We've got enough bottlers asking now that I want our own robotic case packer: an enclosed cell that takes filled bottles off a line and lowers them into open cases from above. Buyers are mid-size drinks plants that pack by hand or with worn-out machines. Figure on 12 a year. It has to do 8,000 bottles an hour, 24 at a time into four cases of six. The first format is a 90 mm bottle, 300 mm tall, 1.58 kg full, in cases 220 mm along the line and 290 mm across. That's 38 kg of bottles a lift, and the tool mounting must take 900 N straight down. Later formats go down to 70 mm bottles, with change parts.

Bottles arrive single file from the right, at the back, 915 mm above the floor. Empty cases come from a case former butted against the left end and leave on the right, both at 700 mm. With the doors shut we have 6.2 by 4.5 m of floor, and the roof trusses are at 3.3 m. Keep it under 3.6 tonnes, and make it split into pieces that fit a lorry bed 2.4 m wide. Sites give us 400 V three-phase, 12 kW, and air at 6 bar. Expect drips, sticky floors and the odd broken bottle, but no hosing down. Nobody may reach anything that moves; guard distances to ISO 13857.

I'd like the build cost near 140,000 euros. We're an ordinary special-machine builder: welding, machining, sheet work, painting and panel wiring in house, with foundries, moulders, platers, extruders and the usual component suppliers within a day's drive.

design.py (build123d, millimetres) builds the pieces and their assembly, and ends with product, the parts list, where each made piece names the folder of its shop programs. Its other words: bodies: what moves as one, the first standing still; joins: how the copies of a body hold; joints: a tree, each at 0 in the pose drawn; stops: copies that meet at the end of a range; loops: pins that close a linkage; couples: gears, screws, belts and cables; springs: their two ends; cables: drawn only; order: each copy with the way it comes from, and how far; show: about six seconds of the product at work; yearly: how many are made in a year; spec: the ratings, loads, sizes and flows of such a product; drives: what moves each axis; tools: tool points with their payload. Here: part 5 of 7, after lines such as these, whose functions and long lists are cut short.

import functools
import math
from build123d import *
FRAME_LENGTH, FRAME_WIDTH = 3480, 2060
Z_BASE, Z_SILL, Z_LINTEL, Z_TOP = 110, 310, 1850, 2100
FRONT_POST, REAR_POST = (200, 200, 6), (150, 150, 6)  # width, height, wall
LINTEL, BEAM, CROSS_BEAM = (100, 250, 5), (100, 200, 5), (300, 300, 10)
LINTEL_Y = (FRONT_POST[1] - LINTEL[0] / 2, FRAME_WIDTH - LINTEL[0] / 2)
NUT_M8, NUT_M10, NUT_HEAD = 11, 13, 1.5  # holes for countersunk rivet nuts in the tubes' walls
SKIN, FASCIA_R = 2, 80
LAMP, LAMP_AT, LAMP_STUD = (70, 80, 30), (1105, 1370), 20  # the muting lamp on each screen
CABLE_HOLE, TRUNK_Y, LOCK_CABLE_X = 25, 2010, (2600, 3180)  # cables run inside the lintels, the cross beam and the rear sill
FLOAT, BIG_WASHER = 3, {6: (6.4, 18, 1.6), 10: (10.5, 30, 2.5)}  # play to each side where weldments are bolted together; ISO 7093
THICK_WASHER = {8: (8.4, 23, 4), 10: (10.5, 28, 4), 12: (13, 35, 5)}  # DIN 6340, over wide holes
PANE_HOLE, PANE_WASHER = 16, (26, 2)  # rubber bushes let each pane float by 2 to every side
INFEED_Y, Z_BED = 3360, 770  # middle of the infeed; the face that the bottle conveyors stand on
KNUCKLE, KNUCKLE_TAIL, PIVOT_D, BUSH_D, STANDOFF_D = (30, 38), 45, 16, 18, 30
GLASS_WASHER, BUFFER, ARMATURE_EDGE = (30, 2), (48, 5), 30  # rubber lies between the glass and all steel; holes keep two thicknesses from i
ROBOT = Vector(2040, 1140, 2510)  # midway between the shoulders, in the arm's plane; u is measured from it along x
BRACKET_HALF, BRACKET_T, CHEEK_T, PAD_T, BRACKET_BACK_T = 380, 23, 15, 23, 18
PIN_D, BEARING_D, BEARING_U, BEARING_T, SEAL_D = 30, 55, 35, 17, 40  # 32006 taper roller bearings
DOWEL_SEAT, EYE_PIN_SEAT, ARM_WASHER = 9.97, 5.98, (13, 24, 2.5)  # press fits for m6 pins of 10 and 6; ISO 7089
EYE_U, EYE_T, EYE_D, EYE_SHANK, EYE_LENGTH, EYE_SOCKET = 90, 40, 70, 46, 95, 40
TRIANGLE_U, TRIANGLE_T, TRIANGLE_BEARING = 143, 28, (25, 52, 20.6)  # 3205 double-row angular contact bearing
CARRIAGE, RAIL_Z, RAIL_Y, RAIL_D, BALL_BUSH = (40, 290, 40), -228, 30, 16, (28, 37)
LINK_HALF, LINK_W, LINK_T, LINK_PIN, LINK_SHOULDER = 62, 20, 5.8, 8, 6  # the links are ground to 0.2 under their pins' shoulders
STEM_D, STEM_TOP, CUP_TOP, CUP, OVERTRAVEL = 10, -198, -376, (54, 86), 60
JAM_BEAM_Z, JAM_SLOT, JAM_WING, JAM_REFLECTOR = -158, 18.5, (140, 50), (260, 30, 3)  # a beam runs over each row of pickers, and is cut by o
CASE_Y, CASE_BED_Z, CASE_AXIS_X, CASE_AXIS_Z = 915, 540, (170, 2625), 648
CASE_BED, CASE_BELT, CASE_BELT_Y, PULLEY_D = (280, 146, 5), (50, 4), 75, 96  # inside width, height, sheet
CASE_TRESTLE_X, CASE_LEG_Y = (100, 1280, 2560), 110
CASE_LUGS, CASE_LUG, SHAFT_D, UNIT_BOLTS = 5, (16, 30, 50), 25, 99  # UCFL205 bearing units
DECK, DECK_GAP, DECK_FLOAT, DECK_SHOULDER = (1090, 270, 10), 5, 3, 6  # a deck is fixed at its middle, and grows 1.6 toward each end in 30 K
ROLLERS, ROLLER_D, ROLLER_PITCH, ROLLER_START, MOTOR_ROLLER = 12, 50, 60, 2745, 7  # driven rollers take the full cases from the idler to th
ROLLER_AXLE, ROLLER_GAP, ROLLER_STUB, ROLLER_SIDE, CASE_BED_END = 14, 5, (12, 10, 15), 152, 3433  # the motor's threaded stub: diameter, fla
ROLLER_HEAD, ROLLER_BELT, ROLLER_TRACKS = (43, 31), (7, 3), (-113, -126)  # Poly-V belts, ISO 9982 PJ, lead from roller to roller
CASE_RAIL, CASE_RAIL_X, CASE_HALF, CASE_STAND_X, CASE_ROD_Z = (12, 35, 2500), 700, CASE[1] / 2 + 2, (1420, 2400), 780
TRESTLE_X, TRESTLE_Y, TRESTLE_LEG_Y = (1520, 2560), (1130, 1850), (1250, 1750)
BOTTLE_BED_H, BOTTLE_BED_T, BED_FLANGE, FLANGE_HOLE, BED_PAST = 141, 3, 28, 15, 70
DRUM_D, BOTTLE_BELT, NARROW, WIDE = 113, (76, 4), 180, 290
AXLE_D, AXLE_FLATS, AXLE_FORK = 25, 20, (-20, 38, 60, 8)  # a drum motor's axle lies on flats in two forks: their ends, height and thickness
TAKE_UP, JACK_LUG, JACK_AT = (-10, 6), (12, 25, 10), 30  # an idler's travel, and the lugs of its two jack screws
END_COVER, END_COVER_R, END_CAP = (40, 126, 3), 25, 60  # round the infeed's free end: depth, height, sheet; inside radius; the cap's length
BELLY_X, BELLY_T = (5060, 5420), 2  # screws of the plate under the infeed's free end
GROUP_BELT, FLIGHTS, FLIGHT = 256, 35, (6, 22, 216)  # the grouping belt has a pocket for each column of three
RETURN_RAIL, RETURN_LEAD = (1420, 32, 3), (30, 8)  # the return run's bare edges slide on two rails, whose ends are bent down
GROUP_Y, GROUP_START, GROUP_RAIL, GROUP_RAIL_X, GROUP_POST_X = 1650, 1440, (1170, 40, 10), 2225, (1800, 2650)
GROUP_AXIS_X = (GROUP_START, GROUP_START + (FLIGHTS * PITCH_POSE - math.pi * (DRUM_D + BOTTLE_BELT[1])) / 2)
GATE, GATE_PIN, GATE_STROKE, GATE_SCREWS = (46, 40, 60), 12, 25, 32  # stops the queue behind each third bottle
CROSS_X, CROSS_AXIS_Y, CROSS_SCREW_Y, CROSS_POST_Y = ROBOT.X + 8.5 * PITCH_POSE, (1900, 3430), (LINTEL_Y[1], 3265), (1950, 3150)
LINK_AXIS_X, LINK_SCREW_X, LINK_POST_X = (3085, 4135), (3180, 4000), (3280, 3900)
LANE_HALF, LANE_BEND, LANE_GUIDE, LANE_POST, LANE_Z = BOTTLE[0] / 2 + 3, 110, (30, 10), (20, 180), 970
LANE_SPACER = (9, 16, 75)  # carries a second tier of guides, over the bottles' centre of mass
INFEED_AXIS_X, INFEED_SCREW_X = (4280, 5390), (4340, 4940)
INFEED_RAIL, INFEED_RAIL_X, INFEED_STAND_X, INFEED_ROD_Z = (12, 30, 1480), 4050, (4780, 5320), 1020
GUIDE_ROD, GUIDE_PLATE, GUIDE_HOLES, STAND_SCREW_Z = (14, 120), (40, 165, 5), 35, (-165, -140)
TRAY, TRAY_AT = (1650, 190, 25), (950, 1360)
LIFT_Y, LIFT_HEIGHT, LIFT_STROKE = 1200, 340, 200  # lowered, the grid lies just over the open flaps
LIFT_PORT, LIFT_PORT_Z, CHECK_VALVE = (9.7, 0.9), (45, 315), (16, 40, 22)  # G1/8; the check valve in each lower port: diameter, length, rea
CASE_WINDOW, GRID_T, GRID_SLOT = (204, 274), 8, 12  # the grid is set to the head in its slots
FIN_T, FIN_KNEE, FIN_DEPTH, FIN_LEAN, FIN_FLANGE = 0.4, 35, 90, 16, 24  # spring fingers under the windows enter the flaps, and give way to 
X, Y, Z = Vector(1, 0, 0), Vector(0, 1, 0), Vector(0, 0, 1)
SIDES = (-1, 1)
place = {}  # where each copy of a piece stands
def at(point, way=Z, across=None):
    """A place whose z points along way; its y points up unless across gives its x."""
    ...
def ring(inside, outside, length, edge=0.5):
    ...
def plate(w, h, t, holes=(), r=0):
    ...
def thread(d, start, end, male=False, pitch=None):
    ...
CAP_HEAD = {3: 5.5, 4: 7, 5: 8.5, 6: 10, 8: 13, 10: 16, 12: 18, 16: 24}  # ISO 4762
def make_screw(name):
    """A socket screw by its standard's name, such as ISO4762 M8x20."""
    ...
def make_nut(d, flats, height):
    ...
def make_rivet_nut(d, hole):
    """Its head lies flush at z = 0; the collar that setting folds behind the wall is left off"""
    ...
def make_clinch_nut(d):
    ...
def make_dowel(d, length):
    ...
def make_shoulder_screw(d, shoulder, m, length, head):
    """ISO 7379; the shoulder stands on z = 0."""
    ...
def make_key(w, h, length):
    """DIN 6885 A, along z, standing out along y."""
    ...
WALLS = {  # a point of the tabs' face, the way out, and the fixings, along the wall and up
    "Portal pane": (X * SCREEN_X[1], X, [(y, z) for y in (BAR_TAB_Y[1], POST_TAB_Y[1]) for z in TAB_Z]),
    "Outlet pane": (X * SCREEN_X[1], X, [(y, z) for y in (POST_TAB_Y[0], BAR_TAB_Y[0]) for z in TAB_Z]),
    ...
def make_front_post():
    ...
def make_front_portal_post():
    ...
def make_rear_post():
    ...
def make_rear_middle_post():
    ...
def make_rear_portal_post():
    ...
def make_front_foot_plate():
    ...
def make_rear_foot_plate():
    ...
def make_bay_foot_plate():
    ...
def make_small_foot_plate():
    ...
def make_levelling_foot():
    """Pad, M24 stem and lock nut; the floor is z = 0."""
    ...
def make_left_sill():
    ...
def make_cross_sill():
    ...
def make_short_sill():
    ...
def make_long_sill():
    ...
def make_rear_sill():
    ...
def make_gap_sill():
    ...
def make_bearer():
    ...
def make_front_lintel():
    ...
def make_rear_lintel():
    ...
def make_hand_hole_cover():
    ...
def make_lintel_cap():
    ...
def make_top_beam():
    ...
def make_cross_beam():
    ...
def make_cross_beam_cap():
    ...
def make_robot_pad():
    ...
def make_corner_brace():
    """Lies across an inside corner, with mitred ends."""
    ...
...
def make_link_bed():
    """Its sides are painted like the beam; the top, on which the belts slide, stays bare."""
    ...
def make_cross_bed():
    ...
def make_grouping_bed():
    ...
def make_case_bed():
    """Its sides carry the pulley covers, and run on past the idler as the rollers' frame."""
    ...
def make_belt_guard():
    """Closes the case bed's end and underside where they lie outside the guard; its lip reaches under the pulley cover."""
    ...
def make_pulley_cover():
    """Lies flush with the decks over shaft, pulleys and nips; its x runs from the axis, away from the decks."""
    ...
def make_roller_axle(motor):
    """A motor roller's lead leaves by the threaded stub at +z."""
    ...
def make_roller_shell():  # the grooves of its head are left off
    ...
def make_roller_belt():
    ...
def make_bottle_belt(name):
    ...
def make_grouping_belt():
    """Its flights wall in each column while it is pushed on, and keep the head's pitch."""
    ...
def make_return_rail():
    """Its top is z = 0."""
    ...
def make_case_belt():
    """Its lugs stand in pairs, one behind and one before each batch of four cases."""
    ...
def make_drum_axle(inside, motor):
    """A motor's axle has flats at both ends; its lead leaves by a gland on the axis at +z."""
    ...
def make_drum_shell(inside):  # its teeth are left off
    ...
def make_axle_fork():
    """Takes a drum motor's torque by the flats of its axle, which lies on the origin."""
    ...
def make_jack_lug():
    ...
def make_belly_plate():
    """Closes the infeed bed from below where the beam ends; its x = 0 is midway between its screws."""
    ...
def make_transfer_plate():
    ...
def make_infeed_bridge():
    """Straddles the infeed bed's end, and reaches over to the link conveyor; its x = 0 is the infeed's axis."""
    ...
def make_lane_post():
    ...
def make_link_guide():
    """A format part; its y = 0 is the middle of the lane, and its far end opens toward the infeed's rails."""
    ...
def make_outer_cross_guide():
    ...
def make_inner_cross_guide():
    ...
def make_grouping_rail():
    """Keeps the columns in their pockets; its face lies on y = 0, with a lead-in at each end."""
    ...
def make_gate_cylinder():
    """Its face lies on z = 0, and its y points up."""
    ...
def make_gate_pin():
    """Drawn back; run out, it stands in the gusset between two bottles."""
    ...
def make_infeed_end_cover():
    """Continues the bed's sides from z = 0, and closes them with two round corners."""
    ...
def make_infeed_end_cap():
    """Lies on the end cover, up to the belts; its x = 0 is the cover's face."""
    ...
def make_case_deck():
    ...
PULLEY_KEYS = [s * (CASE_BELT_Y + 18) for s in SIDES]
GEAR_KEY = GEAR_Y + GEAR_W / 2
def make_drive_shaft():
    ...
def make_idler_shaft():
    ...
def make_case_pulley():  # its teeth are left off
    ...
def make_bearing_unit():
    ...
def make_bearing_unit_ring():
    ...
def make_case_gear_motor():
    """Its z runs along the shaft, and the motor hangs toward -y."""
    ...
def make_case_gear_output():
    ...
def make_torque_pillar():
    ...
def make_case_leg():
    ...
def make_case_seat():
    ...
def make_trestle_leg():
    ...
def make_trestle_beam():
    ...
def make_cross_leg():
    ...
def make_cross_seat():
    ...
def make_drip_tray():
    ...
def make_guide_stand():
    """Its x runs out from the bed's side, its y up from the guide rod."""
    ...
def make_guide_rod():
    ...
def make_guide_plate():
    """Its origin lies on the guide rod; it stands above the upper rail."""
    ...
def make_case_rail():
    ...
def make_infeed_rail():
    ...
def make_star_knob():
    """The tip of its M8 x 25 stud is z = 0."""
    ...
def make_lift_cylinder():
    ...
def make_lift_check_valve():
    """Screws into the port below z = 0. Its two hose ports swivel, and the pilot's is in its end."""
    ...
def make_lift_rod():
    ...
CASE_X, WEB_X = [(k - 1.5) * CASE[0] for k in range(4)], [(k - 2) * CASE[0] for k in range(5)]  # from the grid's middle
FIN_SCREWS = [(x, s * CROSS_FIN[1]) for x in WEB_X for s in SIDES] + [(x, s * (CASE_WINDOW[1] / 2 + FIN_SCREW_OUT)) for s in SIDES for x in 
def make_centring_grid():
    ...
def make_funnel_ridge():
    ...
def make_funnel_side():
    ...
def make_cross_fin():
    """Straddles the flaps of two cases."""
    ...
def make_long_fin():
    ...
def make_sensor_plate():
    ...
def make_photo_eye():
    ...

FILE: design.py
for name, (start, way, length, inside, screws, lanes) in BOTTLE_LINES.items():
    line, kind = at(start, Z, way), "Narrow" if inside == NARROW else "Wide"
    axes = [line * at((x, 0, DRUM_Z), Y) for x in (0, length)]
    wall = inside / 2 + BOTTLE_BED_T
    washer = line * at((0, -wall - AXLE_FORK[3], DRUM_Z), -Y)
    jacks = [line * at((length - JACK_AT, s * (wall + JACK_LUG[0] / 2), DRUM_Z), X) for s in SIDES]
    place[name + " bed"] = [line]
    place[name + " belt"] = [line * Pos(0, y, DRUM_Z) for y in lanes]
    for part, spots in {kind + " motor axle": axes[:1], kind + " motor drum": axes[:1], kind + " idler axle": axes[1:], kind + " idler drum": axes[1:],
                        "Axle fork": [line * at((0, s * wall, DRUM_Z), Y * s, X) for s in SIDES], "Axle washer": [washer],
                        "Axle screw": [washer * Pos(0, 0, BIG_WASHER[10][2])] + [line * at((length, s * wall, DRUM_Z), Y * s) for s in SIDES],
                        "Jack lug": jacks, "Jack screw": [p * Pos(0, 0, JACK_AT - CAP_HEAD[10] / 2 - 25) * FLIP for p in jacks],
                        "Bed screw": [line * Pos(x, s * (inside / 2 + BED_SCREW), BOTTLE_BED_T) for x in screws for s in SIDES]}.items():
        place.setdefault(part, []).extend(spots)
place["Second infeed belt"] = [place["Infeed belt"].pop()]
place["Return rail"] = [at((sum(GROUP_AXIS_X) / 2, GROUP_Y + s * (WIDE - RETURN_RAIL[1]) / 2, Z_BED + DRUM_Z - DRUM_D / 2 - BOTTLE_BELT[1])) for s in SIDES]
TRANSFER_OUT = TRANSFER_GAP + TRANSFER[1] / 2
place["Transfer plate"] = [at((CROSS_X + BELT_EDGE + TRANSFER_OUT, INFEED_Y, Z_TRANSFER), Z, Y), at((CROSS_X, GROUP_Y + GROUP_BELT / 2 + TRANSFER_OUT, Z_TRANSFER))]
place["Infeed bridge"] = [at((INFEED_AXIS_X[0], INFEED_Y, Z_TRANSFER + BOTTLE_BELT[1] - BRIDGE_T))]
place["Link post"] = [at((x, INFEED_Y + s * POST_OUT, LANE_Z)) for s in SIDES for x in LINK_POST_X]
place["Cross post"] = [at((CROSS_X + s * POST_OUT, y, LANE_Z)) for s in SIDES for y in CROSS_POST_Y]
place["Link guide"] = [at((0, INFEED_Y, LANE_Z + LANE_GUIDE[1] / 2), Z * s) for s in SIDES]
place["Grouping post"] = [at((x, GROUP_Y + s * GROUP_POST_Y, LANE_Z)) for s in SIDES for x in GROUP_POST_X]
place["Grouping rail"] = [at((GROUP_RAIL_X, GROUP_Y + s * GROUP_HALF, LANE_Z), Z, X * s) for s in SIDES]
TIER = LANE_GUIDE[1] + LANE_SPACER[2]
place["Outer cross guide"] = place["Inner cross guide"] = [at((CROSS_X, 0, LANE_Z + k * TIER)) for k in (0, 1)]
place["Lane screw"] = [p * Pos(0, 0, LANE_GUIDE[1]) for p in place["Link post"] + place["Grouping post"]]
place["Lane spacer"] = [p * Pos(0, 0, LANE_GUIDE[1]) for p in place["Cross post"]]
place["Tier screw"] = [p * Pos(0, 0, TIER) for p in place["Lane spacer"]]
GATE_FACE = Vector(CROSS_X + GATE_AT[0], GATE_AT[1], LANE_Z + LANE_GUIDE[1] + GATE[1] / 2)
place["Gate cylinder"] = place["Gate pin"] = [at(GATE_FACE, -X)]
place["Gate screw"] = [at(GATE_FACE + Vector(GATE[2] / 2, s * GATE_SCREWS / 2, GATE[1] / 2)) for s in SIDES]
place["Belly plate"] = [at((sum(BELLY_X) / 2, INFEED_Y, Z_BED - BELLY_T))]
place["Belly nut"] = [at((x, INFEED_Y + s * (NARROW / 2 + BED_SCREW), Z_BED + BOTTLE_BED_T)) for x in BELLY_X for s in SIDES]
place["Belly screw"] = [p * Pos(0, 0, -BOTTLE_BED_T - BELLY_T) * FLIP for p in place["Belly nut"]]
INFEED_END = Vector(INFEED_AXIS_X[1] + BED_PAST, INFEED_Y, Z_BED + BOTTLE_BED_H - 2 * BOTTLE_BED_T - 3)  # between the top corners of the bed's sides
place["Infeed end cover"], place["Infeed end cap"] = [at(INFEED_END - Z * END_COVER[1] / 2, X)], [at(INFEED_END + X * END_COVER[0])]
CASE_AXES = [at((x, CASE_Y, CASE_AXIS_Z), Y) for x in CASE_AXIS_X]
place["Case bed"] = [at((CASE_AXIS_X[0], CASE_Y, CASE_BED_Z))]
place["Belt guard"] = [at((CASE_AXIS_X[0] - CASE_PAST, CASE_Y, CASE_BED_Z + BELT_GUARD_Z))]
place["Case bed screw"] = [at((x + CASE_SCREW_AT, CASE_Y + s * CASE_SCREW_Y, CASE_BED_Z + CASE_BED[2])) for x in CASE_TRESTLE_X for s in SIDES]
place["Case deck"] = [at((x, CASE_Y, CASE_BED_Z + CASE_BED[1])) for x in DECK_X]
place["Pulley cover"] = [at((x, CASE_Y, CASE_BED_Z + CASE_BED[1]), Z, X * s) for x, s in zip(CASE_AXIS_X, SIDES)]
place["Deck screw"] = [p * Pos(DECK[0] / 2, 0, DECK[2]) for p in place["Case deck"]] + [p * Pos(x, y, DECK[2]) for p in place["Pulley cover"] for x, y in COVER_HOLES]
place["Deck slide screw"] = [p * Pos(x, 0) for p in place["Case deck"] for x in DECK_SLOTS]
ROLLER_AXES = [at((x, CASE_Y, ROLLER_Z), Y) for x in ROLLER_X]
place["Roller axle"] = place["Roller shell"] = ROLLER_AXES[:MOTOR_ROLLER - 1] + ROLLER_AXES[MOTOR_ROLLER:]
place["Motor roller axle"] = place["Motor roller shell"] = [ROLLER_AXES[MOTOR_ROLLER - 1]]
place["Roller screw"] = [p * Pos(0, 0, -CASE_SIDE) * FLIP for p in ROLLER_AXES] + [p * Pos(0, 0, CASE_SIDE) for p in place["Roller axle"]]
place["Roller nut"] = [p * Pos(0, 0, CASE_SIDE) for p in place["Motor roller axle"]]
place["Roller belt"] = [at((x, CASE_Y + ROLLER_TRACKS[k % 2], ROLLER_Z)) for k, x in enumerate(ROLLER_X[:-1])]
place["Drive shaft"], place["Idler shaft"] = CASE_AXES[:1], CASE_AXES[1:]
place["Case pulley"] = [at((x, CASE_Y + s * CASE_BELT_Y, CASE_AXIS_Z), Y * s) for x in CASE_AXIS_X for s in SIDES]
place["Pulley screw"] = [p * at((0, KEY_FLOOR + SHAFT_KEY[1] + 10, CASE_BELT[0] / 2 + 8), Y) for p in place["Case pulley"]]
place["Shaft key"] = [p * Pos(0, KEY_FLOOR, z) for p in CASE_AXES for z in PULLEY_KEYS] + [CASE_AXES[0] * Pos(0, KEY_FLOOR, GEAR_KEY)]
place["Bearing unit"] = place["Bearing unit ring"] = [at((x, CASE_Y + s * CASE_SIDE, CASE_AXIS_Z), Y * s) for x in CASE_AXIS_X for s in SIDES]
place["Ring screw"] = [p * at((0, SHAFT_D / 2 + 6, RING_SCREW_Z), Y) for p in place["Bearing unit"]]
place["Unit screw"] = [p * Pos(s * UNIT_BOLTS / 2, 0, 14) for p in place["Bearing unit"] for s in SIDES]
place["Unit nut"] = [p * Pos(s * UNIT_BOLTS / 2, 0, -CASE_BED[2]) * FLIP for p in place["Bearing unit"] for s in SIDES]
place["Case belt"] = [at((CASE_AXIS_X[0], CASE_Y + s * CASE_BELT_Y, CASE_AXIS_Z)) for s in SIDES]
place["Case gear motor"] = place["Case gear output"] = [CASE_AXES[0] * Pos(0, 0, GEAR_Y)]
place["Torque pillar"] = [CASE_AXES[0] * Pos(-TORQUE_ARM, 0, CASE_SIDE)]
place["Torque screw"] = [CASE_AXES[0] * Pos(-TORQUE_ARM, 0, GEAR_Y + 10)]
place["Case leg"] = [at((x, CASE_Y + s * CASE_LEG_Y, Z_SILL)) for x in CASE_TRESTLE_X for s in SIDES]
place["Case seat"] = [at((x, CASE_Y, CASE_BED_Z - 10)) for x in CASE_TRESTLE_X]
place["Trestle leg"] = [at((x, y, Z_SILL)) for x in TRESTLE_X for y in TRESTLE_LEG_Y]
place["Trestle beam"] = [at((x, TRESTLE_Y[0], Z_STUB), Y) for x in TRESTLE_X]
place["Cross leg"] = [at((CROSS_X, LINTEL_Y[1], Z_SILL))]
place["Cross seat"] = [at((CROSS_X, LINTEL_Y[1], Z_BED - CROSS_SEAT_T))]
place["Drip tray"] = [at((*TRAY_AT, Z_BED))]
place["Tray screw"] = [at((x, TRAY_AT[1], Z_BED + 2)) for x in TRESTLE_X]
GUIDES = [(Vector(x, y, z), s, bed_side, half + rail[0])
          for xs, y, z, bed_side, half, rail in ((CASE_STAND_X, CASE_Y, CASE_ROD_Z, CASE_SIDE, CASE_HALF, CASE_RAIL), (INFEED_STAND_X, INFEED_Y, INFEED_ROD_Z, NARROW / 2 + BOTTLE_BED_T, LANE_HALF, INFEED_RAIL))
          for s in SIDES for x in xs]
place["Guide stand"] = [at(p + Y * s * side, X * s) for p, s, side, _ in GUIDES]
place["Stand screw"] = [at(p + Y * s * (side + 15) + Z * z, Y * s) for p, s, side, _ in GUIDES for z in STAND_SCREW_Z]
place["Stand nut"] = [p * Pos(0, 0, -15 - t) * FLIP for p, t in zip(place["Stand screw"], 8 * [CASE_BED[2]] + 8 * [BOTTLE_BED_T])]
place["Star knob"] = [at(p + Y * s * (side + 70) + Z * GUIDE_ROD[0] / 2) for p, s, side, _ in GUIDES]
place["Guide plate"] = [at(p + Y * s * back, Y * s) for p, s, _, back in GUIDES]
place["Guide rod"] = [p * Pos(0, 0, GUIDE_PLATE[2]) for p in place["Guide plate"]]
place["Guide screw"] = [at(p + Y * s * (back + GUIDE_PLATE[2]) + Z * k * GUIDE_HOLES, Y * s) for p, s, _, back in GUIDES for k in SIDES]

place["Case rail"] = [at((CASE_RAIL_X, CASE_Y + s * (CASE_HALF + CASE_RAIL[0] / 2), CASE_ROD_Z + k * GUIDE_HOLES), X) for s in SIDES for k in SIDES]
for name, k in (("Infeed rail", -1), ("Upper infeed rail", 1)):
    place[name] = [at((INFEED_RAIL_X, INFEED_Y + s * (LANE_HALF + INFEED_RAIL[0] / 2), INFEED_ROD_Z + k * GUIDE_HOLES), X) for s in SIDES]
place["Lift cylinder"] = place["Lift rod"] = [at((x, LIFT_Y, Z_BED)) for x in TRESTLE_X]
place["Lift check valve"] = [p * at((LIFT_HALF, 0, LIFT_PORT_Z[0]), X) for p in place["Lift cylinder"]]
place["Lift screw"] = [at((x, LIFT_Y + s * LIFT_SCREW_Y, Z_BED + 12)) for x in TRESTLE_X for s in SIDES]
place["Centring grid"] = [at((ROBOT.X, CASE_Y, Z_GRID))]
place["Grid screw"] = [at((x + s * LIFT_TOOL_X, LIFT_Y, Z_GRID + GRID_T)) for x in TRESTLE_X for s in SIDES]
place["Cross fin"] = [at((ROBOT.X + x, CASE_Y, Z_GRID)) for x in WEB_X]
place["Long fin"] = [at((ROBOT.X + x, CASE_Y + s * CASE_WINDOW[1] / 2, Z_GRID), Z, Y * s) for x in CASE_X for s in SIDES]
place["Funnel ridge"] = [at((ROBOT.X + x, CASE_Y, Z_GRID + GRID_T), Y) for x in WEB_X]
place["Funnel side"] = [at((ROBOT.X, CASE_Y + s * CASE_WINDOW[1] / 2, Z_GRID + GRID_T), X * s) for s in SIDES]
place["Fin screw"] = [at((ROBOT.X + x, CASE_Y + y, Z_GRID - FIN_T), -Z) for x, y in FIN_SCREWS]
BED_NUTS = [Location((p.position.X, p.position.Y, Z_BED)) for p in place["Bed screw"] + place["Lift screw"] + place["Tray screw"] if abs(p.position.Y - CROSS_SCREW_Y[0]) > 1]
place["Beam nut"] = [p for p in BED_NUTS if p.position.Y > FRAME_WIDTH]
place["Trestle nut"] = sorted((p for p in BED_NUTS if p.position.Y < FRAME_WIDTH), key=lambda p: p.position.X)
place["Sensor plate"] = [at((TRESTLE_X[0] + 45, TRESTLE_Y[0], CASE_ROD_Z - SENSOR_AT[1]), -Y),  # cases, the finished group, incoming bottles, the full pocket
                         at((ROBOT.X + CARRIAGE_X[0] - SENSOR_AT[0], GROUP_Y + WIDE / 2 + BOTTLE_BED_T + SENSOR_PLATE[2], Z_BED + BOTTLE_BED_H), -Y),
                         at((CROSS_X - NARROW / 2 - BOTTLE_BED_T - SENSOR_PLATE[2], FRAME_WIDTH + 300, Z_BED + BOTTLE_BED_H), X),
                         at((CROSS_X - SENSOR_AT[0], GROUP_Y - WIDE / 2 - BOTTLE_BED_T, Z_BED + BOTTLE_BED_H), -Y)]
place["Photo eye"] = [p * Pos(*SENSOR_AT, 0) for p in place["Sensor plate"][:3]] + [place["Sensor plate"][3] * Pos(*SENSOR_AT, SENSOR_PLATE[2]) * FLIP]


# ================================================================ Assembly
# Screws and pins on the arm, the head, the doors and the conveyors are set with medium thread lock, threads that carry air with sealant.
SCREWS = {
    "Portal pane screw": "ISO7380 M8x20", "Side pane screw": "ISO7380 M8x25", "Infeed pane screw": "ISO7380 M8x25", "Door pane screw": "ISO7380 M8x20",
    "Bay screw": "ISO4762 M10x35", "Lock screw": "ISO4762 M5x40", "Armature screw": "ISO7380 M8x25", "Column screw": "ISO4762 M8x25",
    "Bezel screw": "ISO4762 M4x8", "Fan screw": "ISO7380 M4x12", "Backplate screw": "ISO4762 M8x20", "Control module screw": "ISO4762 M5x8",
    "Drive module screw": "ISO4762 M5x8", "Board screw": "ISO4762 M3x6", "Bracket screw": "ISO4762 M16x40", "Plate screw": "ISO4762 M12x40",
    "Reducer screw": "ISO4762 M10x40", "Adapter screw": "ISO4762 M8x30", "Motor screw": "ISO4762 M12x40", "Arm screw": "ISO4762 M12x45",
    "Arm cap screw": "ISO4762 M8x140", "Sleeve screw": "ISO4026 M8x12", "Pivot screw": "ISO4762 M12x40", "Post screw": "ISO4762 M16x50",
    "Rod screw": "ISO4762 M16x45", "Lever screw": "ISO4762 M12x140", "Tool screw": "ISO4762 M10x30", "Head screw": "ISO4762 M10x25",
    "Hanger screw": "ISO4762 M6x20", "Rail screw": "ISO4026 M6x12", "Fork screw": "ISO4762 M6x12", "Island screw": "ISO4762 M6x16",
    "Axle screw": "ISO4762 M10x20", "Bed screw": "ISO4762 M8x20", "Case bed screw": "ISO4762 M8x16", "Deck screw": "ISO10642 M5x16",
    "Pulley screw": "ISO4026 M6x10", "Ring screw": "ISO4026 M6x6", "Unit screw": "ISO4762 M12x35", "Torque screw": "ISO4762 M12x30", "Tray screw": "ISO7380 M8x20",
    "Stand screw": "ISO4762 M6x25", "Guide screw": "ISO7380 M6x16", "Lift screw": "ISO4762 M8x30", "Grid screw": "ISO4762 M8x20",
    "Lane screw": "ISO4762 M8x20", "Curtain screw": "ISO4762 M8x12", "Tunnel screw": "ISO7380 M6x16", "Station screw": "ISO4762 M5x8",
    "Air module screw": "ISO4762 M5x8", "Jack screw": "ISO4026 M6x25", "Tier screw": "ISO4762 M8x110", "Gate screw": "ISO4762 M6x50", "Belly screw": "ISO7380 M6x10",
    "Fin screw": "ISO7380 M4x16", "Cover screw": "ISO7380 M6x10", "Hood screw": "ISO7380 M8x16", "Roller screw": "ISO7380 M8x16",
}


def copies(piece, name):
    return [spot * piece for spot in place[name]]


if __name__ == "__main__":
    assembly = Compound(children=[
        *copies(make_front_post(), "Front post"),  # Front post
        *copies(make_front_portal_post(), "Front portal post"),  # Front portal post
        *copies(make_rear_post(), "Rear post"),  # Rear post
        *copies(make_rear_middle_post(), "Rear middle post"),  # Rear middle post
        *copies(make_rear_portal_post(), "Rear portal post"),  # Rear portal post
        *copies(make_left_sill(), "Left sill"),  # Left sill
        *copies(make_cross_sill(), "Cross sill"),  # Cross sill
        *copies(make_short_sill(), "Short sill"),  # Short sill
        *copies(make_long_sill(), "Long sill"),  # Long sill
        *copies(make_rear_sill(), "Rear sill"),  # Rear sill
        *copies(make_gap_sill(), "Gap sill"),  # Gap sill
        *copies(make_bearer(), "Bearer"),  # Bearer
        *copies(make_front_lintel(), "Front lintel"),  # Front lintel
        *copies(make_rear_lintel(), "Rear lintel"),  # Rear lintel
        *copies(make_lintel_cap(), "Lintel cap"),  # Lintel cap
        *copies(make_top_beam(), "Top beam"),  # Top beam
        *copies(make_cross_beam(), "Cross beam"),  # Cross beam
        *copies(make_cross_beam_cap(), "Cross beam cap"),  # Cross beam cap
        *copies(make_robot_pad(), "Robot pad"),  # Robot pad
        *copies(make_dowel(10, 2 * BRACKET_BACK_T), "Pad dowel"),  # Pad dowel
        *copies(make_corner_brace(), "Corner brace"),  # Corner brace
        *copies(make_brace_tab(), "Brace tab"),  # Brace tab
        *copies(make_coupling_lug(), "Coupling lug"),  # Coupling lug
        *copies(make_hand_hole_cover(), "Hand hole cover"),  # Hand hole cover
        *copies(make_screw(SCREWS["Cover screw"]), "Cover screw"),  # Cover screw
        *copies(make_front_fascia(), "Front fascia"),  # Front fascia
        *copies(make_fascia_former(), "Fascia former"),  # Fascia former
        *copies(make_kick_plate(), "Kick plate"),  # Kick plate
        *copies(make_guard_screen(), "Guard screen"),  # Guard screen
        *copies(make_guard_bar(), "Guard bar"),  # Guard bar
        *copies(make_portal_bar(), "Portal bar"),  # Portal bar
        *copies(make_pane_tab(), "Pane tab"),  # Pane tab
        *copies(make_portal_pane(), "Portal pane"),  # Portal pane
        *copies(make_outlet_pane(), "Outlet pane"),  # Outlet pane
        *copies(make_front_inlet_pane(), "Front inlet pane"),  # Front inlet pane
        *copies(make_rear_inlet_pane(), "Rear inlet pane"),  # Rear inlet pane
        *copies(make_gap_pane(), "Gap pane"),  # Gap pane
        *copies(make_screw(SCREWS["Portal pane screw"]), "Portal pane screw"),  # Portal pane screw
        *copies(make_bay_corner_post(), "Bay corner post"),  # Bay corner post
        *copies(make_bay_side_post(), "Bay side post"),  # Bay side post
        *copies(make_bay_middle_post(), "Bay middle post"),  # Bay middle post
        *copies(make_bay_jamb(), "Bay jamb"),  # Bay jamb
        *copies(make_bay_side_rail(), "Bay side rail"),  # Bay side rail
        *copies(make_bay_left_rail(), "Bay left rail"),  # Bay left rail
        *copies(make_bay_right_rail(), "Bay right rail"),  # Bay right rail
        *copies(make_bay_back_beam(), "Bay back beam"),  # Bay back beam
        *copies(make_bay_cross_beam(), "Bay cross beam"),  # Bay cross beam
        *copies(make_bay_cleat(), "Bay cleat"),  # Bay cleat
        *copies(make_screw(SCREWS["Bay screw"]), "Bay screw"),  # Bay screw
        *copies(ring(*THICK_WASHER[10], 0), "Bay washer"),  # Bay washer
        *copies(make_rivet_nut(10, NUT_M10), "Bay nut"),  # Bay nut
        *copies(make_bay_rib(), "Bay rib"),  # Bay rib
        *copies(make_bay_back_fascia(), "Bay back fascia"),  # Bay back fascia
        *copies(make_bay_left_fascia(), "Bay left fascia"),  # Bay left fascia
        *copies(make_bay_right_fascia(), "Bay right fascia"),  # Bay right fascia
        *copies(make_side_pane(), "Side pane"),  # Side pane
        *copies(make_infeed_pane(), "Infeed pane"),  # Infeed pane
        *copies(make_screw(SCREWS["Side pane screw"]), "Side pane screw"),  # Side pane screw
        *copies(make_screw(SCREWS["Infeed pane screw"]), "Infeed pane screw"),  # Infeed pane screw
        *copies(make_rivet_nut(8, NUT_M8), "Pane nut"),  # Pane nut
        *copies(make_infeed_beam(), "Infeed beam"),  # Infeed beam
        *copies(make_bay_beam_stub(), "Bay beam stub"),  # Bay beam stub
        *copies(make_bay_front_stub(), "Bay front stub"),  # Bay front stub
        *copies(make_bay_upright(), "Bay upright"),  # Bay upright
        *copies(make_stand_leg(), "Stand leg"),  # Stand leg
        *copies(make_leg_cap(), "Leg cap"),  # Leg cap
        *copies(make_stand_stub(), "Stand stub"),  # Stand stub
        *copies(make_stand_tie(), "Stand tie"),  # Stand tie
        *copies(make_stand_rail(), "Stand rail"),  # Stand rail
        *copies(make_bay_kick_plate(), "Bay kick plate"),  # Bay kick plate
        *copies(make_front_foot_plate(), "Front foot plate"),  # Front foot plate
        *copies(make_rear_foot_plate(), "Rear foot plate"),  # Rear foot plate
        *copies(make_bay_foot_plate(), "Bay foot plate"),  # Bay foot plate
        *copies(make_small_foot_plate(), "Small foot plate"),  # Small foot plate
        *copies(make_levelling_foot(), "Levelling foot"),  # Levelling foot
        *copies(make_door_arm(), "Door arm"),  # Door arm
        *copies(make_door_pane(), "Door pane"),  # Door pane
        *copies(make_door_bar(), "Door bar"),  # Door bar
        *copies(make_door_knuckle(), "Door knuckle"),  # Door knuckle
        *copies(make_door_bush(), "Door bush"),  # Door bush
        *copies(make_door_standoff(), "Door standoff"),  # Door standoff
        *copies(make_bar_standoff(), "Bar standoff"),  # Bar standoff
        *copies(ring(PANE_HOLE, *GLASS_WASHER, 0), "Glass washer"),  # Glass washer
        *copies(make_screw(SCREWS["Door pane screw"]), "Door pane screw"),  # Door pane screw
        *copies(make_hinge_plate(), "Hinge plate"),  # Hinge plate
        *copies(make_shoulder_screw(PIVOT_D, 40, 12, 18, (24, 11)), "Hinge screw"),  # Hinge screw
        *copies(make_door_stop(), "Door stop"),  # Door stop
        *copies(make_lock_plate(), "Lock plate"),  # Lock plate
        *copies(make_guard_lock(), "Guard lock"),  # Guard lock
        *copies(make_screw(SCREWS["Lock screw"]), "Lock screw"),  # Lock screw
        *copies(make_lock_armature(), "Lock armature"),  # Lock armature
        *copies(ring(PANE_HOLE, *BUFFER, 0), "Armature buffer"),  # Armature buffer
        *copies(make_pane_sleeve(BUFFER[1]), "Armature sleeve"),  # Armature sleeve
        *copies(make_screw(SCREWS["Armature screw"]), "Armature screw"),  # Armature screw
        *copies(make_short_door_arm(), "Short door arm"),  # Short door arm
        *copies(make_short_door_pane(), "Short door pane"),  # Short door pane
        *copies(make_pane_sleeve(GLASS_WASHER[1]), "Door pane sleeve"),  # Door pane sleeve
        *copies(make_pane_sleeve(), "Pane sleeve"),  # Pane sleeve
        *copies(make_light_curtain(), "Light curtain"),  # Light curtain
        *copies(make_light_curtain(), "Curtain mirror"),  # Curtain mirror
        *copies(make_inlet_curtain(), "Inlet curtain"),  # Inlet curtain
        *copies(make_inlet_curtain(), "Inlet mirror"),  # Inlet mirror
        *copies(make_muting_lamp(), "Muting lamp"),  # Muting lamp
        *copies(make_nut(LAMP_STUD, 26, 5), "Lamp nut"),  # Lamp nut
        *copies(make_screw(SCREWS["Curtain screw"]), "Curtain screw"),  # Curtain screw
        *copies(make_curtain_post(), "Curtain post"),  # Curtain post
        *copies(make_tunnel(), "Tunnel"),  # Tunnel
        *copies(make_tunnel_boss(), "Tunnel boss"),  # Tunnel boss
        *copies(ring(*BIG_WASHER[6], 0), "Tunnel washer"),  # Tunnel washer
        *copies(make_screw(SCREWS["Tunnel screw"]), "Tunnel screw"),  # Tunnel screw
        *copies(make_stop_station(), "Stop station"),  # Stop station
        *copies(make_screw(SCREWS["Station screw"]), "Station screw"),  # Station screw
        *copies(grommet(CABLE_HOLE, LINTEL[2]), "Grommet"),  # Grommet
        *copies(grommet(CABLE_HOLE, CROSS_BEAM[2]), "Beam grommet"),  # Beam grommet
        *copies(grommet(CABLE_HOLE, REAR_POST[2]), "Post grommet"),  # Post grommet
        *copies(grommet(SCREEN_HOLE, 3), "Screen grommet"),  # Screen grommet
        *copies(make_front_column(), "Front column"),  # Front column
        *copies(make_rear_column(), "Rear column"),  # Rear column
        *copies(make_column_floor(), "Column floor"),  # Column floor
        *copies(make_column_ceiling(), "Column ceiling"),  # Column ceiling
        *copies(make_column_header(), "Column header"),  # Column header
        *copies(make_hood(), "Hood"),  # Hood
        *copies(make_hood_side(), "Hood side"),  # Hood side
        *copies(make_column_sill(), "Column sill"),  # Column sill
        *copies(make_hood_soffit(), "Hood soffit"),  # Hood soffit
        *copies(make_hood_strip(), "Hood strip"),  # Hood strip
        *copies(make_roof_plate(), "Roof plate"),  # Roof plate
        *copies(make_hood_pad(), "Hood pad"),  # Hood pad
        *copies(make_hood_boss(), "Hood boss"),  # Hood boss
        *copies(make_screw(SCREWS["Hood screw"]), "Hood screw"),  # Hood screw
        *copies(make_screw(SCREWS["Column screw"]), "Column screw"),  # Column screw
        *copies(ring(*THICK_WASHER[8], 0), "Column washer"),  # Column washer
        *copies(make_rivet_nut(8, NUT_M8), "Column nut"),  # Column nut
        *copies(grommet(CABLE_HOLE, SKIN + REAR_POST[0]), "Column grommet"),  # Column grommet
        *copies(make_control_door(), "Control door"),  # Control door
        *copies(make_drive_door(), "Drive door"),  # Drive door
        *copies(make_door_seal(), "Door seal"),  # Door seal
        *copies(make_hinge_pin_half(), "Hinge pin half"),  # Hinge pin half
        *copies(make_hinge_eye_half(), "Hinge eye half"),  # Hinge eye half
        *copies(make_cam_lock_barrel(), "Cam lock barrel"),  # Cam lock barrel
        *copies(make_cam_lock_plug(), "Cam lock plug"),  # Cam lock plug
        *copies(make_cam_lock_cam(), "Cam lock cam"),  # Cam lock cam
        *copies(make_nut(19, 22, 4), "Cam lock nut"),  # Cam lock nut
        *copies(make_earth_stud(), "Earth stud"),  # Earth stud
        *copies(make_cable_tie_plate(), "Cable tie plate"),  # Cable tie plate
        *copies(make_touch_screen(), "Touch screen"),  # Touch screen
        *copies(make_air_filter(), "Air filter"),  # Air filter
        *copies(make_screw(SCREWS["Bezel screw"]), "Bezel screw"),  # Bezel screw
        *copies(make_push_button(), "Push button"),  # Push button
        *copies(contact_block(30, 40, 45), "Button contacts"),  # Button contacts
        *copies(make_stop_button(), "Stop button"),  # Stop button
        *copies(contact_block(30, 40, 58), "Stop contacts"),  # Stop contacts
        *copies(make_switch_handle(), "Switch handle"),  # Switch handle
        *copies(contact_block(54, 68, 75), "Main switch"),  # Main switch
        *copies(make_roof_fan(), "Roof fan"),  # Roof fan
        *copies(make_screw(SCREWS["Fan screw"]), "Fan screw"),  # Fan screw
        *copies(make_clinch_nut(4), "Fan nut"),  # Fan nut
        *copies(make_gland(), "Gland"),  # Gland
        *copies(make_nut(25, 32, 5), "Gland nut"),  # Gland nut
        *copies(make_gland_plug(), "Gland plug"),  # Gland plug
        *copies(make_control_backplate(), "Control backplate"),  # Control backplate
        *copies(make_drive_backplate(), "Drive backplate"),  # Drive backplate
        *copies(make_backplate_pillar(), "Backplate pillar"),  # Backplate pillar
        *copies(make_screw(SCREWS["Backplate screw"]), "Backplate screw"),  # Backplate screw
        *copies(make_module("Mains filter"), "Mains filter"),  # Mains filter
        *copies(make_screw(SCREWS["Control module screw"]), "Control module screw"),  # Control module screw
        *copies(make_module("Breaker block"), "Breaker block"),  # Breaker block
        *copies(make_module("Power supply"), "Power supply"),  # Power supply
        *copies(make_module("Fuse block"), "Fuse block"),  # Fuse block
        *copies(make_module("Motion controller"), "Motion controller"),  # Motion controller
        *copies(make_module("Safety controller"), "Safety controller"),  # Safety controller
        *copies(make_module("IO block"), "IO block"),  # IO block
        *copies(make_screw(SCREWS["Drive module screw"]), "Drive module screw"),  # Drive module screw
        *copies(make_module("Terminal rail"), "Terminal rail"),  # Terminal rail
        *copies(make_module("Arm drive"), "Arm drive"),  # Arm drive
        *copies(make_module("Braking resistor"), "Braking resistor"),  # Braking resistor
        *copies(make_module("Belt drive"), "Belt drive"),  # Belt drive
        *copies(make_module("Contactor"), "Contactor"),  # Contactor
        *copies(make_module("Drive breakers"), "Drive breakers"),  # Drive breakers
        *copies(make_module("Actuator supply"), "Actuator supply"),  # Actuator supply
        *copies(make_module("Air service unit"), "Air service unit"),  # Air service unit
        *copies(make_module("Lift valve"), "Lift valve"),  # Lift valve
        *copies(make_screw(SCREWS["Air module screw"]), "Air module screw"),  # Air module screw
        *copies(make_board_standoff(), "Board standoff"),  # Board standoff
        *copies(make_brake_board(), "Brake board"),  # Brake board
        *copies(make_screw(SCREWS["Board screw"]), "Board screw"),  # Board screw
        *copies(make_bracket_back(), "Bracket back"),  # Bracket back
        *copies(make_bracket_cheek(), "Bracket cheek"),  # Bracket cheek
        *copies(make_bracket_front(), "Bracket front"),  # Bracket front
        *copies(make_screw(SCREWS["Bracket screw"]), "Bracket screw"),  # Bracket screw
        *copies(make_robot_plate(), "Robot plate"),  # Robot plate
        *copies(make_screw(SCREWS["Plate screw"]), "Plate screw"),  # Plate screw
        *copies(make_dowel(10, 40), "Plate dowel"),  # Plate dowel
        *copies(make_reducer_case(), "Reducer case"),  # Reducer case
        *copies(make_reducer_input(), "Reducer input"),  # Reducer input
        *copies(make_reducer_output(), "Reducer output"),  # Reducer output
        *copies(ring(140.1, 170, 16), "Reducer bearing"),  # Reducer bearing
        *copies(make_lip_seal(140, 170, 10), "Reducer seal"),  # Reducer seal
        *copies(make_screw(SCREWS["Reducer screw"]), "Reducer screw"),  # Reducer screw
        *copies(make_motor_adapter(), "Motor adapter"),  # Motor adapter
        *copies(make_o_ring(104, 3), "Adapter seal"),  # Adapter seal
        *copies(make_lip_seal(45, 60, 8), "Input seal"),  # Input seal
        *copies(make_screw(SCREWS["Adapter screw"]), "Adapter screw"),  # Adapter screw
        *copies(make_arm_motor_housing(), "Arm motor housing"),  # Arm motor housing
        *copies(make_arm_motor_stator(), "Arm motor stator"),  # Arm motor stator
        *copies(make_arm_motor_rotor(), "Arm motor rotor"),  # Arm motor rotor
        *copies(make_arm_motor_brake(), "Arm motor brake"),  # Arm motor brake
        *copies(make_arm_motor_encoder(), "Arm motor encoder"),  # Arm motor encoder
        *copies(ring(35.1, 72, 17), "Arm motor bearing"),  # Arm motor bearing
        *copies(make_key(*MOTOR_KEY), "Motor key"),  # Motor key
        *copies(make_screw(SCREWS["Motor screw"]), "Motor screw"),  # Motor screw
        *copies(make_upper_arm(), "Upper arm"),  # Upper arm
        *copies(ring(*ARM_WASHER, 0), "Arm washer"),  # Arm washer
        *copies(make_screw(SCREWS["Arm screw"]), "Arm screw"),  # Arm screw
        *copies(make_dowel(10, 36), "Arm dowel"),  # Arm dowel
        *copies(make_arm_cap(), "Arm cap"),  # Arm cap
        *copies(make_cap_spacer(), "Cap spacer"),  # Cap spacer
        *copies(make_screw(SCREWS["Arm cap screw"]), "Arm cap screw"),  # Arm cap screw
        *copies(make_pivot_sleeve(), "Pivot sleeve"),  # Pivot sleeve
        *copies(make_pivot_spacer(), "Pivot spacer"),  # Pivot spacer
        *copies(make_screw(SCREWS["Sleeve screw"]), "Sleeve screw"),  # Sleeve screw
        *copies(make_taper_cup(), "Taper cup"),  # Taper cup
        *copies(make_taper_cone(), "Taper cone"),  # Taper cone
        *copies(make_lip_seal(SEAL_D, BEARING_D, 7), "Pivot seal"),  # Pivot seal
        *copies(make_seal_ring(), "Seal ring"),  # Seal ring
        *copies(make_pivot_pin(), "Pivot pin"),  # Pivot pin
        *copies(make_triangle_pin(), "Triangle pin"),  # Triangle pin
        *copies(make_pivot_cap(), "Pivot cap"),  # Pivot cap
        *copies(make_triangle_spacer(), "Triangle spacer"),  # Triangle spacer
        *copies(make_triangle_cap(), "Triangle cap"),  # Triangle cap
        *copies(make_screw(SCREWS["Pivot screw"]), "Pivot screw"),  # Pivot screw
        *copies(make_forearm_tube(), "Forearm tube"),  # Forearm tube
        *copies(make_forearm_eye(), "Forearm eye"),  # Forearm eye
        *copies(make_dowel(6, EYE_T), "Eye pin"),  # Eye pin
        *copies(make_arm_cable_clip(), "Arm cable clip"),  # Arm cable clip
        *copies(make_cheek_cable_clip(), "Cheek cable clip"),  # Cheek cable clip
        *copies(make_forearm_cable_clip(), "Forearm cable clip"),  # Forearm cable clip
        *copies(make_elbow_triangle(), "Elbow triangle"),  # Elbow triangle
        *copies(ring(38.1, TRIANGLE_BEARING[1], TRIANGLE_BEARING[2], 0.3), "Triangle outer ring"),  # Triangle outer ring
        *copies(ring(TRIANGLE_BEARING[0], 38, TRIANGLE_BEARING[2], 0), "Triangle inner ring"),  # Triangle inner ring
        *copies(make_level_post(), "Level post"),  # Level post
        *copies(make_screw(SCREWS["Post screw"]), "Post screw"),  # Post screw
        *copies(make_rod_spacer(), "Rod spacer"),  # Rod spacer
        *copies(make_screw(SCREWS["Rod screw"]), "Rod screw"),  # Rod screw
        *copies(make_rod_end(), "Rod end"),  # Rod end
        *copies(make_rod_end_ball(), "Rod end ball"),  # Rod end ball
        *copies(make_nut(16, 24, 8), "Jam nut"),  # Jam nut
        *copies(make_upper_level_rod(), "Upper level rod"),  # Upper level rod
        *copies(make_lower_level_rod(), "Lower level rod"),  # Lower level rod
        *copies(make_wrist_block(), "Wrist block"),  # Wrist block
        *copies(make_wrist_lever(), "Wrist lever"),  # Wrist lever
        *copies(make_lever_pillar(), "Lever pillar"),  # Lever pillar
        *copies(ring(*THICK_WASHER[12], 0), "Lever washer"),  # Lever washer
        *copies(make_screw(SCREWS["Lever screw"]), "Lever screw"),  # Lever screw
        *copies(make_dowel(10, 24), "Wrist dowel"),  # Wrist dowel
        *copies(make_tool_flange(), "Tool flange"),  # Tool flange
        *copies(make_screw(SCREWS["Tool screw"]), "Tool screw"),  # Tool screw
        *copies(make_head_plate(), "Head plate"),  # Head plate
        *copies(make_screw(SCREWS["Head screw"]), "Head screw"),  # Head screw
        *copies(make_dowel(10, 24), "Head dowel"),  # Head dowel
        *copies(make_centring_ring(), "Centring ring"),  # Centring ring
        *copies(make_end_hanger(), "End hanger"),  # End hanger
        *copies(make_centre_hanger(), "Centre hanger"),  # Centre hanger
        *copies(make_nose_bracket(), "Nose bracket"),  # Nose bracket
        *copies(make_screw(SCREWS["Hanger screw"]), "Hanger screw"),  # Hanger screw
        *copies(make_pitch_cylinder(), "Pitch cylinder"),  # Pitch cylinder
        *copies(make_pitch_rod(), "Pitch rod"),  # Pitch rod
        *copies(make_head_rail(), "Head rail"),  # Head rail
        *copies(make_screw(SCREWS["Rail screw"]), "Rail screw"),  # Rail screw
        *copies(make_carriage(), "Carriage"),  # Carriage
        *copies(make_end_carriage(), "End carriage"),  # End carriage
        *copies(ring(RAIL_D, *BALL_BUSH), "Ball bush"),  # Ball bush
        *copies(make_inner_link(), "Inner link"),  # Inner link
        *copies(make_outer_link(), "Outer link"),  # Outer link
        *copies(make_shoulder_screw(LINK_PIN, LINK_SHOULDER, 6, 11, (13, 5.5)), "Short link pin"),  # Short link pin
        *copies(make_nut(6, 10, 3.2), "Link nut"),  # Link nut
        *copies(make_shoulder_screw(LINK_PIN, 2 * LINK_SHOULDER, 6, 11, (13, 5.5)), "Long link pin"),  # Long link pin
        *copies(ring(LINK_PIN + 0.1, 14, LINK_SHOULDER, 0), "Link spacer"),  # Link spacer
        *copies(make_centring_fork(), "Centring fork"),  # Centring fork
        *copies(make_screw(SCREWS["Fork screw"]), "Fork screw"),  # Fork screw
        *copies(make_picker_guide(), "Picker guide"),  # Picker guide
        *copies(make_nut(16, 24, 8), "Picker nut"),  # Picker nut
        *copies(make_picker_stem(), "Picker stem"),  # Picker stem
        *copies(make_picker_spring(), "Picker spring"),  # Picker spring
        *copies(make_picker_cup(), "Picker cup"),  # Picker cup
        *copies(make_picker_cage(), "Picker cage"),  # Picker cage
        *copies(make_picker_sleeve(), "Picker sleeve"),  # Picker sleeve
        *copies(make_picker_elbow(), "Picker elbow"),  # Picker elbow
        *copies(make_jam_sensor(), "Jam sensor"),  # Jam sensor
        *copies(make_nut(18, 24, 4), "Sensor nut"),  # Sensor nut
        *copies(plate(*JAM_REFLECTOR, r=3), "Jam reflector"),  # Jam reflector
        *copies(make_air_manifold(), "Air manifold"),  # Air manifold
        *copies(make_valve_island(), "Valve island"),  # Valve island
        *copies(make_screw(SCREWS["Island screw"]), "Island screw"),  # Island screw
        *copies(make_link_bed(), "Link bed"),  # Link bed
        *copies(make_bottle_belt("Link"), "Link belt"),  # Link belt
        *copies(make_drum_axle(NARROW, True), "Narrow motor axle"),  # Narrow motor axle
        *copies(make_drum_shell(NARROW), "Narrow motor drum"),  # Narrow motor drum
        *copies(make_drum_axle(NARROW, False), "Narrow idler axle"),  # Narrow idler axle
        *copies(make_drum_shell(NARROW), "Narrow idler drum"),  # Narrow idler drum
        *copies(make_screw(SCREWS["Axle screw"]), "Axle screw"),  # Axle screw
        *copies(make_axle_fork(), "Axle fork"),  # Axle fork
        *copies(ring(*BIG_WASHER[10], 0), "Axle washer"),  # Axle washer
        *copies(make_jack_lug(), "Jack lug"),  # Jack lug
        *copies(make_screw(SCREWS["Jack screw"]), "Jack screw"),  # Jack screw
        *copies(make_screw(SCREWS["Bed screw"]), "Bed screw"),  # Bed screw
        *copies(make_infeed_bed(), "Infeed bed"),  # Infeed bed
        *copies(make_bottle_belt("Infeed"), "Infeed belt"),  # Infeed belt
        *copies(make_cross_bed(), "Cross bed"),  # Cross bed
        *copies(make_bottle_belt("Cross"), "Cross belt"),  # Cross belt
        *copies(make_grouping_bed(), "Grouping bed"),  # Grouping bed
        *copies(make_grouping_belt(), "Grouping belt"),  # Grouping belt
        *copies(make_return_rail(), "Return rail"),  # Return rail
        *copies(make_drum_axle(WIDE, True), "Wide motor axle"),  # Wide motor axle
        *copies(make_drum_shell(WIDE), "Wide motor drum"),  # Wide motor drum
        *copies(make_drum_axle(WIDE, False), "Wide idler axle"),  # Wide idler axle
        *copies(make_drum_shell(WIDE), "Wide idler drum"),  # Wide idler drum
        *copies(make_bottle_belt("Infeed"), "Second infeed belt"),  # Second infeed belt
        *copies(make_transfer_plate(), "Transfer plate"),  # Transfer plate
        *copies(make_infeed_bridge(), "Infeed bridge"),  # Infeed bridge
        *copies(make_lane_post(), "Link post"),  # Link post
        *copies(make_lane_post(), "Cross post"),  # Cross post
        *copies(make_link_guide(), "Link guide"),  # Link guide
        *copies(make_outer_cross_guide(), "Outer cross guide"),  # Outer cross guide
        *copies(make_inner_cross_guide(), "Inner cross guide"),  # Inner cross guide
        *copies(make_screw(SCREWS["Lane screw"]), "Lane screw"),  # Lane screw
        *copies(make_lane_post(), "Grouping post"),  # Grouping post
        *copies(make_grouping_rail(), "Grouping rail"),  # Grouping rail

        *copies(ring(*LANE_SPACER, 0), "Lane spacer"),  # Lane spacer
        *copies(make_screw(SCREWS["Tier screw"]), "Tier screw"),  # Tier screw
        *copies(make_gate_cylinder(), "Gate cylinder"),  # Gate cylinder
        *copies(make_gate_pin(), "Gate pin"),  # Gate pin
        *copies(make_screw(SCREWS["Gate screw"]), "Gate screw"),  # Gate screw
        *copies(make_belly_plate(), "Belly plate"),  # Belly plate
        *copies(make_clinch_nut(6), "Belly nut"),  # Belly nut
        *copies(make_screw(SCREWS["Belly screw"]), "Belly screw"),  # Belly screw
        *copies(make_infeed_end_cover(), "Infeed end cover"),  # Infeed end cover
        *copies(make_infeed_end_cap(), "Infeed end cap"),  # Infeed end cap
        *copies(make_case_bed(), "Case bed"),  # Case bed
        *copies(make_belt_guard(), "Belt guard"),  # Belt guard
        *copies(make_screw(SCREWS["Case bed screw"]), "Case bed screw"),  # Case bed screw
        *copies(make_case_deck(), "Case deck"),  # Case deck
        *copies(make_screw(SCREWS["Deck screw"]), "Deck screw"),  # Deck screw
        *copies(make_shoulder_screw(5, DECK_SHOULDER, 4, 8, (9, 4)), "Deck slide screw"),  # Deck slide screw
        *copies(make_pulley_cover(), "Pulley cover"),  # Pulley cover
        *copies(make_roller_axle(False), "Roller axle"),  # Roller axle
        *copies(make_roller_shell(), "Roller shell"),  # Roller shell
        *copies(make_roller_axle(True), "Motor roller axle"),  # Motor roller axle
        *copies(make_roller_shell(), "Motor roller shell"),  # Motor roller shell
        *copies(make_screw(SCREWS["Roller screw"]), "Roller screw"),  # Roller screw
        *copies(make_nut(ROLLER_STUB[0], 17, 6), "Roller nut"),  # Roller nut
        *copies(make_roller_belt(), "Roller belt"),  # Roller belt
        *copies(make_drive_shaft(), "Drive shaft"),  # Drive shaft
        *copies(make_idler_shaft(), "Idler shaft"),  # Idler shaft
        *copies(make_case_pulley(), "Case pulley"),  # Case pulley
        *copies(make_screw(SCREWS["Pulley screw"]), "Pulley screw"),  # Pulley screw
        *copies(make_key(*SHAFT_KEY), "Shaft key"),  # Shaft key
        *copies(make_bearing_unit(), "Bearing unit"),  # Bearing unit
        *copies(make_bearing_unit_ring(), "Bearing unit ring"),  # Bearing unit ring
        *copies(make_screw(SCREWS["Ring screw"]), "Ring screw"),  # Ring screw
        *copies(make_screw(SCREWS["Unit screw"]), "Unit screw"),  # Unit screw
        *copies(make_nut(12, 18, 10.8), "Unit nut"),  # Unit nut
        *copies(make_case_belt(), "Case belt"),  # Case belt
        *copies(make_case_gear_motor(), "Case gear motor"),  # Case gear motor
        *copies(make_case_gear_output(), "Case gear output"),  # Case gear output
        *copies(make_torque_pillar(), "Torque pillar"),  # Torque pillar
        *copies(make_screw(SCREWS["Torque screw"]), "Torque screw"),  # Torque screw
        *copies(make_case_leg(), "Case leg"),  # Case leg
        *copies(make_case_seat(), "Case seat"),  # Case seat
        *copies(make_trestle_leg(), "Trestle leg"),  # Trestle leg
        *copies(make_trestle_beam(), "Trestle beam"),  # Trestle beam
        *copies(make_cross_leg(), "Cross leg"),  # Cross leg
        *copies(make_cross_seat(), "Cross seat"),  # Cross seat
        *copies(make_drip_tray(), "Drip tray"),  # Drip tray
        *copies(make_screw(SCREWS["Tray screw"]), "Tray screw"),  # Tray screw
        *copies(make_guide_stand(), "Guide stand"),  # Guide stand
        *copies(make_screw(SCREWS["Stand screw"]), "Stand screw"),  # Stand screw
        *copies(make_clinch_nut(6), "Stand nut"),  # Stand nut
        *copies(make_star_knob(), "Star knob"),  # Star knob
        *copies(make_guide_plate(), "Guide plate"),  # Guide plate
        *copies(make_guide_rod(), "Guide rod"),  # Guide rod
        *copies(make_screw(SCREWS["Guide screw"]), "Guide screw"),  # Guide screw
        *copies(make_case_rail(), "Case rail"),  # Case rail
        *copies(make_infeed_rail(), "Infeed rail"),  # Infeed rail
        *copies(make_infeed_rail(), "Upper infeed rail"),  # Upper infeed rail
        *copies(make_lift_cylinder(), "Lift cylinder"),  # Lift cylinder
        *copies(make_lift_rod(), "Lift rod"),  # Lift rod
        *copies(make_lift_check_valve(), "Lift check valve"),  # Lift check valve
        *copies(make_screw(SCREWS["Lift screw"]), "Lift screw"),  # Lift screw
        *copies(make_centring_grid(), "Centring grid"),  # Centring grid
        *copies(make_screw(SCREWS["Grid screw"]), "Grid screw"),  # Grid screw
        *copies(make_cross_fin(), "Cross fin"),  # Cross fin
        *copies(make_long_fin(), "Long fin"),  # Long fin
        *copies(make_funnel_ridge(), "Funnel ridge"),  # Funnel ridge
        *copies(make_funnel_side(), "Funnel side"),  # Funnel side
        *copies(make_screw(SCREWS["Fin screw"]), "Fin screw"),  # Fin screw
        *copies(make_rivet_nut(8, NUT_M8), "Beam nut"),  # Beam nut
        *copies(make_rivet_nut(8, NUT_M8), "Trestle nut"),  # Trestle nut
        *copies(make_sensor_plate(), "Sensor plate"),  # Sensor plate
        *copies(make_photo_eye(), "Photo eye"),  # Photo eye
    ])

# ================================================================ Product
def some(name, *numbers):
    """Copies of a piece by their numbers, or all of them."""
    return [f"{name}-{k}" for k in numbers or range(1, len(place[name]) + 1)]


def every(*names):
    return [copy for name in names for copy in some(name)]


def share(k, parts, *names):
    """The k-th of so many equal shares of each piece's copies, counted from 0."""
    return [copy for name in names for n in [len(place[name]) // parts] for copy in some(name)[k * n:(k + 1) * n]]


def xyz(v):
    return [round(c, 4) for c in Vector(v)]


# ---------------------------------------------------------------- Pieces
FRAME_PAINT, ARM_PAINT, PANEL_GREY = "#4b4a44 paint", "#b4b8cc paint", "#b4b8cc plastic"
S235, DC01, STAINLESS, ALUMINIUM = "mild steel S235", "steel DC01", "stainless steel 304", "aluminium 6061-T6"
pieces = {}


def made(material, finish, *names):
    for name in names:
        pieces[name] = {"folder": name.lower().replace(" ", "_"), "material": material, "finish": finish}


def bought(what, finish, grams, **words):
    """grams: the mass of each piece of the unit, by its name."""
    for name, mass in grams.items():
        pieces[name] = {"bought": what, "finish": finish, "grams": mass, **words}


def tapped_at(d, spots, z0, z1):
    return [thread(d, (x, y, z0), (x, y, z1)) for x, y in spots]


made(S235, FRAME_PAINT, "Front post", "Front portal post", "Rear post", "Rear middle post", "Rear portal post", "Left sill", "Cross sill", "Short sill", "Long sill", "Rear sill", "Bearer",
     "Front lintel", "Rear lintel", "Lintel cap", "Top beam", "Cross beam", "Cross beam cap", "Robot pad", "Corner brace", "Coupling lug", "Fascia former", "Kick plate",
     "Guard screen", "Portal bar", "Pane tab", "Bay corner post", "Bay side post", "Bay middle post", "Bay jamb", "Bay side rail", "Bay left rail",
     "Bay right rail", "Bay back beam", "Bay cross beam", "Bay cleat", "Bay rib", "Infeed beam", "Bay beam stub", "Bay front stub", "Bay upright", "Door stop",
     "Stand leg", "Leg cap", "Stand stub", "Stand tie", "Stand rail", "Bay kick plate", *FEET, "Hinge plate", "Lock plate", "Column floor", "Column ceiling",
     "Roof plate", "Backplate pillar", "Bracket back", "Bracket cheek", "Bracket front", "Case leg", "Case seat", "Trestle leg", "Trestle beam", "Cross leg", "Cross seat",
     "Case bed", "Torque pillar", "Gap sill", "Curtain post", "Tunnel boss", "Hand hole cover", "Hood pad", "Hood boss")
made(STAINLESS, FRAME_PAINT, "Link bed", "Link post")
made(DC01, FRAME_PAINT, "Front fascia", "Bay back fascia", "Bay left fascia", "Bay right fascia", "Front column", "Rear column", "Column header", "Column sill", "Hood", "Hood side",
     "Hood soffit", "Hood strip", "Control door", "Drive door", "Cable tie plate", "Belt guard")
made("galvanised steel DX51D", "zinc steel", "Control backplate", "Drive backplate")
made("PC", "clear", *WALLS, "Side pane", "Infeed pane")
made("PET", "clear", "Tunnel")
made(STAINLESS, "stainless steel", "Door arm", "Short door arm", "Door bar", "Door knuckle", "Door standoff", "Forearm tube", "Inner link", "Outer link", "Centring fork",
     "Picker spring", "Cross post", "Infeed bridge", "Infeed bed", "Cross bed", "Grouping bed", "Transfer plate", "Infeed end cover", "Drive shaft", "Idler shaft", "Guard bar",
     "Drip tray", "Guide plate", "Guide rod", "Centring grid", "Sensor plate", "Rod spacer", "Axle fork", "Jack lug", "Belly plate")
pieces["Grouping post"] = pieces["Cross post"].copy()
made("stainless spring steel 301", "stainless steel", "Cross fin", "Long fin")
for name in ("Cross fin", "Long fin"):
    pieces[name]["flexible"] = True
made("aluminium A356", ARM_PAINT, "Upper arm")
made(ALUMINIUM, ARM_PAINT, "Robot plate", "Arm cap", "Pivot cap", "Triangle cap", "Forearm eye", "Elbow triangle", "Level post", "Upper level rod", "Lower level rod",
     "Wrist block", "Wrist lever", "Lever pillar")
made(ALUMINIUM, "aluminium", "Motor adapter", "Cap spacer", "Tool flange", "Centring ring", "Picker cup", "Guide stand")
made(ALUMINIUM, "#77767a anodised aluminium", "Head plate", "End hanger", "Centre hanger", "Nose bracket", "Carriage", "End carriage")
made(ALUMINIUM, "#4b4a44 anodised aluminium", "Link guide", "Outer cross guide", "Inner cross guide", "Grouping rail")
made("aluminium 7075-T6", "#9a9890 anodised aluminium", "Picker stem")
made("steel C45", "blackened steel", "Pivot sleeve", "Pivot spacer", "Seal ring", "Triangle spacer")
made("alloy steel 42CrMo4", "blackened steel", "Pivot pin", "Triangle pin")
made("hardened shaft steel", "steel", "Head rail")
made("phosphor bronze", "bronze", "Picker guide")
made("acetal (POM)", "white plastic", "Case deck", "Funnel ridge", "Funnel side")
made(ALUMINIUM, "#2c3c9a paint", "Case rail")
made(ALUMINIUM, "#b8a45c paint", "Infeed rail")
pieces["Upper infeed rail"] = {**pieces["Infeed rail"], "finish": "#9470ac paint"}
made("FR4", "green plastic", "Brake board")
made(STAINLESS, "stainless steel", "Bar standoff", "Return rail", "Infeed end cap")
made(S235, FRAME_PAINT, "Brace tab")
made("acetal (POM)", "black plastic", "Pulley cover")
pieces["Picker stem"]["threads"] = [thread(STEM_D, (0, 0, -STEM_THREAD), (0, 0, -2.5), True, 1), thread(STEM_D, (0, 0, STEM_LENGTH - 8), (0, 0, STEM_LENGTH), True, 1)]
